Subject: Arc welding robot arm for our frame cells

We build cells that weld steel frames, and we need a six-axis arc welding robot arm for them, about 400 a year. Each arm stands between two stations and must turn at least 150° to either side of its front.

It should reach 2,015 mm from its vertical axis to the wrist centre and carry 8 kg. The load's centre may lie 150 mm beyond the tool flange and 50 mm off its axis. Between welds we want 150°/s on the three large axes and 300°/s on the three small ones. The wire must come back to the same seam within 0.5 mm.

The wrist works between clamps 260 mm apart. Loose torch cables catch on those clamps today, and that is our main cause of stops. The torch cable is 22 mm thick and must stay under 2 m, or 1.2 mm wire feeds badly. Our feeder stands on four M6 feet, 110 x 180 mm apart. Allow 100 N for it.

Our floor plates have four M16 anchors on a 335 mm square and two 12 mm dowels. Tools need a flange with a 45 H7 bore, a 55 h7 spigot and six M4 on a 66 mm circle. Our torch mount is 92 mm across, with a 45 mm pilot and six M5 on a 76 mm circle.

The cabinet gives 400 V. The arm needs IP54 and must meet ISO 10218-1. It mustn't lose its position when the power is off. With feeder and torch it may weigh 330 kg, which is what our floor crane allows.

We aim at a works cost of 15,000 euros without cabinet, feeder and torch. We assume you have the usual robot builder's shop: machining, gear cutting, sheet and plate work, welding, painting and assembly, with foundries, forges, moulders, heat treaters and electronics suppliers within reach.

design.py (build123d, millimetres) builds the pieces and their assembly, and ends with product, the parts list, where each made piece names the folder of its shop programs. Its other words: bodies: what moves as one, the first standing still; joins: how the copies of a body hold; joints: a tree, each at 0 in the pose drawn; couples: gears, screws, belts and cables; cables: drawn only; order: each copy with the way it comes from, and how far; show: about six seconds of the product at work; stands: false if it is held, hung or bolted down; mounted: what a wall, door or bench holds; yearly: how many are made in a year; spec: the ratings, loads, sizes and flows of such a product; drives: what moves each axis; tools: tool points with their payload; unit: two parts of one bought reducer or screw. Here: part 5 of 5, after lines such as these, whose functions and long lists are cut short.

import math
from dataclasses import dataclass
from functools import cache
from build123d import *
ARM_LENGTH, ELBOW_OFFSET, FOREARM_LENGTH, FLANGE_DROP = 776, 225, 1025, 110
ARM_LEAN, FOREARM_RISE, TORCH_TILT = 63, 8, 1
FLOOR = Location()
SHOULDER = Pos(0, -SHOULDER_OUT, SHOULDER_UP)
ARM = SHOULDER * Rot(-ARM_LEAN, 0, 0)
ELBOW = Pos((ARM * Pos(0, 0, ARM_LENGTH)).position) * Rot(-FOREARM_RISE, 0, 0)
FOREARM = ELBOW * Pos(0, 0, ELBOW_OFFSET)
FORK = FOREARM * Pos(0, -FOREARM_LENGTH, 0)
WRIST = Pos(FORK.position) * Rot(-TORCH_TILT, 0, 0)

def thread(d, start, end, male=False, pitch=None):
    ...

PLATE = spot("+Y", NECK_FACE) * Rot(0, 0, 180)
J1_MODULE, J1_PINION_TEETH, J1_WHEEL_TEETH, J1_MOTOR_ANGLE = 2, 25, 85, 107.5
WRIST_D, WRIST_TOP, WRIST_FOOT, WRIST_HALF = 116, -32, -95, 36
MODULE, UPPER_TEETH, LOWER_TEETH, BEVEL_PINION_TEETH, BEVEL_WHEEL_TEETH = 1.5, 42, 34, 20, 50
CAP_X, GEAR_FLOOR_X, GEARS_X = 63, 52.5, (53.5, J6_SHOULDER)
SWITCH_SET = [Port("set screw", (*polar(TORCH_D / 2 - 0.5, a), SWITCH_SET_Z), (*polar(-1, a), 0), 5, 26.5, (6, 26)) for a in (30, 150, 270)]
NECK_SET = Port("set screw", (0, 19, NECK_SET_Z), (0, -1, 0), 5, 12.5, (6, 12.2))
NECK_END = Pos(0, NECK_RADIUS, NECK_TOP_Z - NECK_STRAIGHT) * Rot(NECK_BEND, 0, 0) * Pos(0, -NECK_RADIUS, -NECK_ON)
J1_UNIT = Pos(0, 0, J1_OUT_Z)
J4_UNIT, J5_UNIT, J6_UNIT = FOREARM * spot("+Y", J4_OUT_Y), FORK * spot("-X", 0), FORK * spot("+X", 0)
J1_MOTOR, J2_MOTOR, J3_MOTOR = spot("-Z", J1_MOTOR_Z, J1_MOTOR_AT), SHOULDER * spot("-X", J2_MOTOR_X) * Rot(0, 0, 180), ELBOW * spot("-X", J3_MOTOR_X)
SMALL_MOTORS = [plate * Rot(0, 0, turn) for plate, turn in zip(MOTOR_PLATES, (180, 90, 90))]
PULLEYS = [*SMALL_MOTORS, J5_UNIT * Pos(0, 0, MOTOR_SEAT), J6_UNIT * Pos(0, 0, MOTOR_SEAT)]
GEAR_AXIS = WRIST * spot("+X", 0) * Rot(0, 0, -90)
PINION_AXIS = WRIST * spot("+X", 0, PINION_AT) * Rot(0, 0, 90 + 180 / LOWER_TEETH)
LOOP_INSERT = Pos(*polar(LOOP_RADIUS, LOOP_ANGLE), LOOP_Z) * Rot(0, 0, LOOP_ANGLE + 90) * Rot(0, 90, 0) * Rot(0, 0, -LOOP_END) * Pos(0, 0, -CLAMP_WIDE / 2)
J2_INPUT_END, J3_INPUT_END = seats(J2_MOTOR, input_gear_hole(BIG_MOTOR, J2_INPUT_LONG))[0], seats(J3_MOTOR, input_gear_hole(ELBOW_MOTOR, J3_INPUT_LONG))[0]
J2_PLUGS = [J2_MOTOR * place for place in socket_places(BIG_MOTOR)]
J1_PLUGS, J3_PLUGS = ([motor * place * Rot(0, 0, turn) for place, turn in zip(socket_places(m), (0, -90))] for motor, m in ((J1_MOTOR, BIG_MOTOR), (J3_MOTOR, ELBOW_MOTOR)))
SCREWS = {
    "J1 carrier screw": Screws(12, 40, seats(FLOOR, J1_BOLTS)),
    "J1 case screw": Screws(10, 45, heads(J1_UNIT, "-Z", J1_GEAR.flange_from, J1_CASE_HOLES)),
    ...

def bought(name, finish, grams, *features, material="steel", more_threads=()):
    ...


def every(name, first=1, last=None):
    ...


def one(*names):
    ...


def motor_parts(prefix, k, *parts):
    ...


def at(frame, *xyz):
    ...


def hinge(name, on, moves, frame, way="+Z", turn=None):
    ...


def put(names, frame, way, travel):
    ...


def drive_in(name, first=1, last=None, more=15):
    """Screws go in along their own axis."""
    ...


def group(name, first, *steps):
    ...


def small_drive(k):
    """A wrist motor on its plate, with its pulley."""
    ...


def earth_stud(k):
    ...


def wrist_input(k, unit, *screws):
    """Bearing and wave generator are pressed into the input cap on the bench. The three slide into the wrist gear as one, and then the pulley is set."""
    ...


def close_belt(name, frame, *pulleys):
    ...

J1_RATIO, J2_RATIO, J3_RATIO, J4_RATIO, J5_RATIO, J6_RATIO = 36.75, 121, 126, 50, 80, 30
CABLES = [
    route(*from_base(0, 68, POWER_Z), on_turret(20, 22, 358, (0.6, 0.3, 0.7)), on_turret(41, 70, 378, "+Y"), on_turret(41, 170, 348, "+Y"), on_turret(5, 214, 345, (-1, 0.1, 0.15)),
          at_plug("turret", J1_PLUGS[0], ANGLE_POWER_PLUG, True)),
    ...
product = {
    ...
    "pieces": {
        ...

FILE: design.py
        "Mount foot ring": bought("torch clamping ring 91 mm, bore 40", "aluminium", 270, *SWITCH_SET, material="aluminium"),
        "Collision switch": bought("torch collision switch with bellows, 24 V", "#1c1d1f plastic", 750, NECK_SET, material="aluminium"),
        "Torch neck": bought("MIG torch neck 350 A, 32 degrees, keyed, with contact tip 1.2", "chrome", 450, material="copper",
                             more_threads=[thread(16, at(NECK_END, 0, 0, 0), at(NECK_END, 0, 0, -14), True, 1)]),
        "Gas nozzle": bought("gas nozzle 21 mm", "nickel", 110, material="copper", more_threads=[thread(16, (0, 0, 0), (0, 0, -16), pitch=1)]),
        **{name: {"bought": f"{s.standard} M{s.d}x{s.length}", "finish": s.finish} for name, s in SCREWS.items()},
    },
    "bodies": {
        "base": one("Base"),
        "turret": one("Turret", "J1 case", "J1 case O ring", "Centre gear bearing outer", "Cable clamp insert", "Tube seal", "Motor O ring", "Adapter O ring", "Stop pin", "J2 case", "J2 case O ring", "Motor adapter", "J2 input seal", "Sleeve clamp", "Power plug", "Signal plug",
                      "Angled power plug", "Angled signal plug") + motor_parts("Large", 1) + motor_parts("Large", 2)
                  + [c for name in ("J1 case screw", "Large motor screw", "Grease plug", "J2 case screw", "Adapter screw", "Clamp screw") for c in every(name)],
        "lower arm": one("Lower arm", "J2 carrier", "J2 output O ring", "Large dowel-2", "J3 carrier", "J3 output O ring", "J3 dowel", "Stop block", "Sleeve clamp-2", "Sleeve clamp-3", "Cable guard",
                         "Toothed lock washer-3", "Earth lug-3", "Plain washer-3", "Earth screw-3")
                     + every("Blanking screw", 1, 2) + [c for name in ("J2 output screw", "J3 output screw", "Stop screw", "Guard screw", "Tie screw", "Spare screw") for c in every(name)],
        "elbow": one("Elbow housing", "J3 case", "J3 case O ring", "J3 input seal", "Angled power plug-2", "Angled signal plug-2", "Gland plate", "Gland grommet", "Junction box", "Box lid", "J4 circular spline",
                     "Input bearing outer", "J4 motor plate", "J4 belt", "Belt cover", "Cover grommet", "Box grommet", "Sleeve cuff", "Blanking screw-3", "Blanking screw-4", "Feeder bracket", "Wire feeder", "Gas valve", "Torch plug", "Connector block", "Port screw", "Port screw-2")
                 + motor_parts("J3", 1) + motor_parts("Small", 1) + every("Insulator", 1, 4) + every("Small motor screw", 1, 4) + every("Tension screw", 1, 3)
                 + [c for name in ("J3 case screw", "J3 motor screw", "Gland screw", "Box screw", "Lid screw", "Block screw", "J4 case screw", "Belt cover screw", "Bracket screw", "Feeder screw", "Feeder case screw") for c in every(name)],
        "forearm": one("Forearm tube", "J4 flexspline", "Guide tube", "Side cover", "Side cover-2", "Root dowel", "Fork", "J5 cover", "J6 cover", "J5 circular spline", "J6 circular spline",
                       "Motor plate", "Motor plate-2", "J5 belt", "J6 belt", "Guide bush", "Root bush", "Lead plug", "J5 input cap", "J6 input cap", "Support bearing inner") + every("Generator bearing outer", 1, 2)
                   + motor_parts("Small", 2) + motor_parts("Small", 3) + every("Small motor screw", 5) + every("Tension screw", 4) + every("Port screw", 3) + every("Blanking screw", 5)
                   + [c for name in ("J4 output screw", "Drain plug", "Lead plug screw", "Side cover screw", "Root screw", "Fork cover screw", "Wrist gear screw") for c in every(name)],
        "wrist": one("Wrist body", "J5 flexspline", "Gear cap", "Cap dowel", "Cap dowel-2", "Wrist bearing outer", "Support bearing outer", "Pinion bearing outer", "Roller bearing outer", "Bearing ring",
                     "Flange seal", "Sleeve seal", "Cap seal", "Sealing cap") + [c for name in ("J5 output screw", "Cap screw", "Ring screw") for c in every(name)],
        "flange": one("Tool flange", "Flange bush", "Bevel wheel", "Roller bearing inner", "Tool dowel", "Torch adapter", "Mount top ring", "Mount body", "Mount foot ring", "Collision switch", "Torch neck", "Gas nozzle",
                      "Wheel shim", "Mount dowel", "Switch dowel")
                  + [c for name in ("Wheel set screw", "Tool screw", "Mount screw", "Foot ring screw", "Switch set screw", "Neck set screw") for c in every(name)],
        "J1 input": one("J1 centre gear", "Centre gear bearing inner"),
        "J1 rotor": one("Large rotor", "J1 pinion", "Pinion washer", "Pinion screw"),
        "J2 rotor": one("Large rotor-2", "J2 input gear", "J2 seal washer", "J2 input screw"),
        "J3 rotor": one("J3 rotor", "J3 input gear", "J3 seal washer", "J3 input screw"),
        "J4 input": one("J4 wave generator", "Input tube", "Input bearing inner") + every("J4 hub screw"),
        **{f"J{k + 3} rotor": [f"{name}-{k}" for name in ("Small rotor", "Pulley", "Pulley flange", "Pulley screw")] for k in (1, 2, 3)},
        **{f"J{k + 4} input": [f"J{k + 4} wave generator-1", f"Pulley flange-{k + 3}", f"Pulley screw-{k + 3}", *(f"{name}-{k}" for name in ("Input pulley", "Input key", "Generator bearing inner"))] for k in (1, 2)},
        "J6 gear": one("J6 flexspline", "Upper gear"),

        "J6 pinion": one("Bevel pinion", "Lower gear", "Shim", "Pinion shim", "Wrist bearing inner", "Pinion bearing inner"),
    },
    "joins": [[*one(a, b), "press"] for a, b in (
        ("Cable clamp insert", "Turret"), ("Loop clamp insert", "Loop clamp"), ("Tube bush", "Cable tube"), ("Foot bush", "Cable tube"), ("Gland grommet", "Gland plate"), ("Cover grommet", "Belt cover"), ("Box grommet", "Junction box"),
        ("Sleeve cuff", "Junction box"), ("Guide bush", "Guide tube"), ("Root bush", "Fork"), ("Flange bush", "Tool flange"),
        ("Tube seal", "Turret"), ("J2 input seal", "Motor adapter"), ("J3 input seal", "Elbow housing"), ("Flange seal", "Bearing ring"), ("Sleeve seal", "Wrist body"), ("Cap seal", "Gear cap"), ("Sealing cap", "Wrist body"),
        ("Centre gear bearing inner", "J1 centre gear"), ("Centre gear bearing outer", "Turret"), ("Input bearing inner", "Input tube"), ("Input bearing outer", "Elbow housing"),
        ("Generator bearing inner", "J5 wave generator"), ("Generator bearing outer", "J5 input cap"), ("Generator bearing inner-2", "J6 wave generator"), ("Generator bearing outer-2", "J6 input cap"),
        ("Support bearing outer", "Gear cap"), ("Wrist bearing inner", "Bevel pinion"), ("Wrist bearing outer", "Wrist body"),
        ("Pinion bearing inner", "Bevel pinion"), ("Pinion bearing outer", "Gear cap"), ("Roller bearing inner", "Tool flange"),
        ("Large dowel", "Base"), ("Large dowel-2", "Lower arm"), ("J3 dowel", "Lower arm"),
        ("Guide tube", "Forearm tube"), ("Upper gear", "J6 flexspline"), ("Lower gear", "Bevel pinion"), ("Bevel wheel", "Tool flange"))],
    "joints": [
        hinge("J1", "base", "turret", J1_UNIT, "+Z", [-170, 170]),
        hinge("J2", "turret", "lower arm", SHOULDER, "+X", [ARM_LEAN - 90, ARM_LEAN + 155]),
        # The controller limits J2 and J3 together, to keep the feeder off the turret: J3 has all of its 98 degrees up until J2 is 53 back, and 55 of them at 90 back
        hinge("J3", "lower arm", "elbow", ELBOW, "+X", [FOREARM_RISE - ARM_LEAN - 98, FOREARM_RISE - ARM_LEAN + 82]),
        hinge("J4", "elbow", "forearm", J4_UNIT, "+Z", [-170, 170]),
        hinge("J5", "forearm", "wrist", FORK, "+X", [TORCH_TILT - FOREARM_RISE - 90 - 119, TORCH_TILT - FOREARM_RISE - 90 + 119]),
        hinge("J6", "wrist", "flange", WRIST * Pos(0, 0, WRIST_FOOT), "+Z", [-220, 220]),
        hinge("J1 input", "turret", "J1 input", J1_UNIT),
        hinge("J1 rotor", "turret", "J1 rotor", J1_MOTOR, "-Z"),
        hinge("J2 rotor", "turret", "J2 rotor", J2_MOTOR, "-Z"),
        hinge("J3 rotor", "elbow", "J3 rotor", J3_MOTOR, "-Z"),
        hinge("J4 input", "elbow", "J4 input", J4_UNIT),
        hinge("J4 rotor", "elbow", "J4 rotor", SMALL_MOTORS[0]),
        hinge("J5 input", "forearm", "J5 input", PULLEYS[3], "-Z"),
        hinge("J5 rotor", "forearm", "J5 rotor", SMALL_MOTORS[1], "-Z"),
        hinge("J6 pinion", "wrist", "J6 pinion", PINION_AXIS * Pos(0, 0, GEAR_FLOOR_X)),
        hinge("J6 gear", "wrist", "J6 gear", GEAR_AXIS * Pos(0, 0, CAP_X)),
        hinge("J6 input", "forearm", "J6 input", PULLEYS[4]),
        hinge("J6 rotor", "forearm", "J6 rotor", SMALL_MOTORS[2]),
    ],
    "couples": [
        {"follows": "J1 input", "drive": "J1", "ratio": J1_RATIO, "between": one("J1 centre gear", "J1 carrier"), "unit": True},
        {"follows": "J1 rotor", "drive": "J1 input", "ratio": -J1_WHEEL_TEETH / J1_PINION_TEETH, "between": one("J1 pinion", "J1 centre gear")},
        {"follows": "J2 rotor", "drive": "J2", "ratio": J2_RATIO, "between": one("J2 input gear", "J2 carrier"), "unit": True},
        {"follows": "J3 rotor", "drive": "J3", "ratio": -J3_RATIO, "between": one("J3 input gear", "J3 carrier"), "unit": True},
        {"follows": "J4 input", "drive": "J4", "ratio": -J4_RATIO, "between": one("J4 wave generator", "J4 flexspline"), "unit": True},
        {"follows": "J4 rotor", "drive": "J4 input", "between": one("Pulley", "Input tube"), "belt": "J4 belt-1"},
        {"follows": "J5 input", "drive": "J5", "ratio": -J5_RATIO, "between": one("J5 wave generator", "J5 flexspline"), "unit": True},
        {"follows": "J5 rotor", "drive": "J5 input", "between": one("Pulley-2", "Input pulley"), "belt": "J5 belt-1"},
        {"follows": "J6 pinion", "drive": "J6", "ratio": BEVEL_WHEEL_TEETH / BEVEL_PINION_TEETH, "between": one("Bevel pinion", "Bevel wheel")},
        {"follows": "J6 gear", "drive": "J6 pinion", "ratio": -LOWER_TEETH / UPPER_TEETH, "between": one("Upper gear", "Lower gear")},
        # This reducer's case is in the fork, so a turn of J5 turns its output too, and the controller takes that out; the ratio holds with J5 at rest
        {"follows": "J6 input", "drive": "J6 gear", "ratio": -J6_RATIO, "between": one("J6 wave generator", "J6 flexspline"), "unit": True},
        {"follows": "J6 rotor", "drive": "J6 input", "between": one("Pulley-3", "Input pulley-2"), "belt": "J6 belt-1"},
    ],
    "drives": [
        {"joint": "J1", "by": one("Large stator", "Large rotor"), "rated": 980, "peak": 2450, "speed": 168, "brake": True},
        {"joint": "J2", "by": one("Large stator-2", "Large rotor-2"), "rated": 1110, "peak": 3000, "speed": 173, "brake": True},
        {"joint": "J3", "by": one("J3 stator", "J3 rotor"), "rated": 410, "peak": 1020, "speed": 185, "brake": True},
        {"joint": "J4", "by": one("Small stator", "Small rotor"), "rated": 70, "peak": 200, "speed": 330, "brake": True},
        {"joint": "J5", "by": one("Small stator-2", "Small rotor-2"), "rated": 28, "peak": 64, "speed": 360, "brake": True},
        {"joint": "J6", "by": one("Small stator-3", "Small rotor-3"), "rated": 7.5, "peak": 17, "speed": 590, "brake": True, "with": "J5"},
    ],
    "tools": [{"on": "Tool flange-1", "at": at(WRIST, 0, 0, -FLANGE_DROP), "payload_kg": 8}],
    "cables": CABLES,
    "order": [
        group("J1 reducer", one("J1 carrier", "J1 case", "J1 centre gear"), put("J1 output O ring", FLOOR, "-Z", 10), put("J1 case O ring", FLOOR, "+Z", 50),
              put(one("Centre gear bearing inner", "Centre gear bearing outer"), FLOOR, "+Z", 15)),
        group("turret", "Turret", put("Tube seal", FLOOR, "-Z", 60), put("@J1 reducer", FLOOR, "-Z", 60), drive_in("J1 case screw"), put("Stop pin", FLOOR, "-Z", 30)),
        group("connectors", "Connector plate", put(one("Power socket", "Signal socket", "Current socket", "Gas union"), PLATE, "+Z", 30), drive_in("Socket screw"),
              put(one("Current socket nut", "Gas union nut"), PLATE, "-Z", 25), *earth_stud(1)),
        group("hatch", "Hatch", put(every("Standoff", 1, 4), PLATE, "-Z", 10), put("Backup board", PLATE, "-Z", 20), drive_in("Board screw")),
        group("loop clamp", "Loop clamp", put("Loop clamp insert", LOOP_INSERT, "-Z", 35)),
        group("pedestal", "Base", put("Large dowel", FLOOR, "+Z", 70), put("@turret", FLOOR, "+Z", 70), drive_in("J1 carrier screw"), put("Tube O ring", FLOOR, "-Z", 20),
              put("Cable tube", FLOOR, "-Z", 300), drive_in("Tube screw"), put("Foot bush", FLOOR, "-Z", 15), put("Tube bush", FLOOR, "+Z", 35), put("Cable clamp insert", FLOOR, "+Z", 20),
              drive_in("Deck plug"), *earth_stud(2), put("@loop clamp", FLOOR, "-Z", 30), drive_in("Loop clamp screw")),
        {"put": ["@pedestal"]},
        put("@connectors", PLATE, "+Z", 30), drive_in("Plate screw"), put("Hatch gasket", PLATE, "+Z", 10), put("@hatch", PLATE, "+Z", 40), drive_in("Hatch screw"),
        group("J1 motor", motor_parts("Large", 1) + one("Large rotor"), put("J1 pinion", J1_MOTOR, "+Z", 60), put("Pinion washer", J1_MOTOR, "+Z", 10), drive_in("Pinion screw")),
        put("Motor O ring", FLOOR, "+Z", 10), put("@J1 motor", FLOOR, "+Z", 240), drive_in("Large motor screw", 1, 4, 220), drive_in("Grease plug", 1, 2), drive_in("Grease plug", 3, 3), drive_in("Grease plug", 4, 4),
        put("Angled power plug", J1_PLUGS[0], "+Z", 20), put("Angled signal plug", J1_PLUGS[1], "+Z", 20),
        group("J2 reducer", one("J2 carrier", "J2 case", "J2 input gear"), put("J2 output O ring", SHOULDER, "-X", 10), put("J2 case O ring", SHOULDER, "+X", 90)),
        put("@J2 reducer", SHOULDER, "-X", 160), drive_in("J2 case screw"),
        group("adapter", "Motor adapter", put("J2 input seal", SHOULDER, "+X", 30)), put("Adapter O ring", SHOULDER, "+X", 70), put("@adapter", SHOULDER, "+X", 70), drive_in("Adapter screw"),
        put(motor_parts("Large", 2) + one("Large rotor-2"), SHOULDER, "+X", 70), drive_in("Large motor screw", 5, 8, 220), put("J2 seal washer", J2_INPUT_END, "+Z", 120), drive_in("J2 input screw", more=90),
        put("Power plug", J2_PLUGS[0], "+Z", 20), put("Signal plug", J2_PLUGS[1], "+Z", 20), put("Sleeve clamp", FLOOR, "+Z", 30), drive_in("Clamp screw"),
        group("lower arm", "Lower arm", put(one("Large dowel-2", "J3 dowel"), ARM, "+X", 30), put("Stop block", ARM, "+X", 20), drive_in("Stop screw"), drive_in("Blanking screw", 1, 2), drive_in("Spare screw"), *earth_stud(3)),
        put("@lower arm", ARM, "-X", 40), drive_in("J2 output screw", more=60),
        group("J4 reducer", one("J4 circular spline", "J4 flexspline", "J4 wave generator"), put("Input tube", J4_UNIT, "+Z", 20), drive_in("J4 hub screw", more=50)),
        group("forearm tube", "Forearm tube", put("Guide tube", J4_UNIT, "+Z", 30), put("Root dowel", FOREARM, "-Y", 20), put("@J4 reducer", J4_UNIT, "+Z", 260), drive_in("J4 output screw"),
              put("Guide bush", J4_UNIT, "+Z", 12), drive_in("Drain plug"), drive_in("Blanking screw", 9), put("Lead plug", FOREARM, "-X", 45), drive_in("Lead plug screw")),
        group("J3 reducer", one("J3 carrier", "J3 case", "J3 input gear"), put("J3 output O ring", ELBOW, "-X", 10), put("J3 case O ring", ELBOW, "+X", 70)),
        small_drive(1),
        group("elbow", "Elbow housing", put("@J3 reducer", ELBOW, "-X", 110), drive_in("J3 case screw"), put("J3 input seal", ELBOW, "+X", 25), drive_in("Port screw", 1, 1), drive_in("Port screw", 2, 2),
              put("Gland plate", ELBOW, "+X", 20), drive_in("Gland screw"), put("Gland grommet", ELBOW, "+X", 12), put(motor_parts("J3", 1) + one("J3 rotor"), ELBOW, "+X", 60), drive_in("J3 motor screw", more=190),
              put("J3 seal washer", J3_INPUT_END, "+Z", 95), drive_in("J3 input screw", more=70), drive_in("Blanking screw", 3, 3), drive_in("Blanking screw", 4, 4),
              put("Angled power plug-2", J3_PLUGS[0], "+Z", 15), put("Angled signal plug-2", J3_PLUGS[1], "+Z", 15),
              put("@forearm tube", ELBOW, "-Y", 250), drive_in("J4 case screw", more=170), put(one("Input bearing inner", "Input bearing outer"), ELBOW, "+Y", 70),
              put("@motor 4", ELBOW, "+Y", 180), drive_in("Tension screw", 1, 3, 45), *close_belt("J4 belt", SMALL_MOTORS[0], 1)),
        put("@elbow", ELBOW, "+X", 60), drive_in("J3 output screw", more=60),
        put("Junction box", ELBOW, "-X", 30), drive_in("Box screw", more=140), put("Sleeve cuff", ELBOW, "-Z", 25), put("Box grommet", ELBOW, "+Y", 15),
        put(every("Sleeve clamp", 2, 3), ARM, "-X", 20), put("Cable guard", ARM, "-X", 30), drive_in("Guard screw"), drive_in("Tie screw", 1, 2), drive_in("Tie screw", 3),
        group("flange", "Tool flange", put(one("Roller bearing inner", "Roller bearing outer"), WRIST, "+Z", 70), put("Wheel shim", WRIST, "+Z", 60), put("Bevel wheel", WRIST, "+Z", 60), *(drive_in("Wheel set screw", k, k) for k in (1, 2, 3, 4)),
              put("Tool dowel", WRIST, "-Z", 12)),
        group("pinion", "Bevel pinion", put("Pinion shim", WRIST, "+X", 30), put(one("Wrist bearing inner", "Wrist bearing outer"), WRIST, "+X", 30), put("Lower gear", WRIST, "+X", 25), put("Shim", WRIST, "+X", 12),
              put(one("Pinion bearing inner", "Pinion bearing outer"), WRIST, "+X", 10)),
        group("gear cap", "Gear cap", put("Cap seal", WRIST, "-X", 12), put(one("Support bearing inner", "Support bearing outer"), WRIST, "+X", 12)),
        group("bearing ring", "Bearing ring", put("Flange seal", WRIST, "-Z", 10)),
        group("wrist", "Wrist body", put(every("Cap dowel", 1, 2), WRIST, "+X", 12), put("@pinion", WRIST, "+X", 45), put("Upper gear", WRIST, "+X", 20), put("@gear cap", WRIST, "+X", 15), drive_in("Cap screw"),
              put("@flange", WRIST, "-Z", 70), put("@bearing ring", WRIST, "-Z", 30), drive_in("Ring screw"), put("Sleeve seal", WRIST, "+Z", 85), put("Flange bush", WRIST, "+Z", 90)),
        small_drive(2), small_drive(3),
        put("Fork", FORK, "-Y", 20), drive_in("Root screw"), put("Root bush", FORK, "-Y", 25), drive_in("Port screw", 3), drive_in("Blanking screw", 5, 6), drive_in("Blanking screw", 7, 8),
        put("@wrist", FORK, "-Y", 130),
        put(one("J5 circular spline", "J5 flexspline"), FORK, "-X", 40), drive_in("J5 output screw"), *wrist_input(1, J5_UNIT, 1, 8),
        put(one("J6 circular spline", "J6 flexspline"), FORK, "+X", 55), put("Sealing cap", WRIST, "-X", 12), *wrist_input(2, J6_UNIT, 9),
        put("@motor 5", FORK, "-X", 160), drive_in("Tension screw", 4, 6, 25), *close_belt("J5 belt", SMALL_MOTORS[1], 2, 4),
        put("@motor 6", FORK, "+X", 160), drive_in("Tension screw", 7, 9, 25), *close_belt("J6 belt", SMALL_MOTORS[2], 3, 5),
        put("J5 cover", FORK, "-X", 25), drive_in("Fork cover screw", 1, 6), put("J6 cover", FORK, "+X", 25), drive_in("Fork cover screw", 7),
        put("Side cover", FOREARM, "+X", 20), drive_in("Side cover screw", 1, 7), put("Side cover-2", FOREARM, "-X", 20), drive_in("Side cover screw", 8),
        group("box lid", "Box lid", put("Connector block", ELBOW, "+X", 20), drive_in("Block screw")), put("@box lid", ELBOW, "-X", 55), drive_in("Lid screw"),
        group("belt cover", "Belt cover", put("Cover grommet", ELBOW, "+Y", 15)), put("@belt cover", ELBOW, "+Y", 40), drive_in("Belt cover screw", more=45),
        group("feeder", "Wire feeder", put(one("Gas valve", "Torch plug"), ELBOW, "-Y", 20), drive_in("Feeder case screw"), put(every("Insulator", 1, 4), ELBOW, "-Z", 15), put("Feeder bracket", ELBOW, "-Z", 15), drive_in("Feeder screw")),
        put("@feeder", ELBOW, "+Y", 80), drive_in("Bracket screw"),
        put("Torch adapter", WRIST, "-Z", 25), drive_in("Tool screw", more=45), put("Mount dowel", WRIST, "-Z", 12), put(one("Mount top ring", "Mount body"), WRIST, "-Z", 25), drive_in("Mount screw", more=30),
        put("Switch dowel", WRIST, "-Z", 12), put("Mount foot ring", WRIST, "-Z", 35), drive_in("Foot ring screw"), put("Collision switch", WRIST, "-Z", 25), *(drive_in("Switch set screw", k, k) for k in (1, 2, 3)),
        put("Torch neck", WRIST, "-Z", 25), drive_in("Neck set screw"), put("Gas nozzle", WRIST * NECK_END, "-Z", 120),
    ],
    "show": [
        {"move": {"J1": -35, "J2": 62, "J3": -42, "J4": 30, "J5": -35, "J6": 60}, "seconds": 1.5},
        {"move": {"J1": -20, "J2": 92, "J3": -58, "J4": 20, "J5": -42, "J6": 40}, "seconds": 0.8},
        {"move": {"J1": 20, "J2": 92, "J3": -58, "J4": -20, "J5": -42, "J6": -40}, "seconds": 2.2, "steady": True},
        {"move": {"J1": 35, "J2": 62, "J3": -42, "J4": -60, "J5": -70, "J6": -190}, "seconds": 1},
        {"move": {"J1": 0, "J2": 0, "J3": 0, "J4": 0, "J5": 0, "J6": 0}, "seconds": 1.5},
    ],
    "stands": False,
    "mounted": one("Base"),
    "spec": {"grams": 286000 + 12000,
             "volts": 400, "ip": 54,  # covers, lids and the connector plate are bedded in liquid gasket, which isn't drawn
             "loads": [{"on": "Tool flange-1", "newtons": 80, "way": [0, 0, -1], "at": at(WRIST, 0, 0, -FLANGE_DROP)}, {"on": "Feeder bracket-1", "newtons": 100, "way": [0, 0, -1]}]},
}
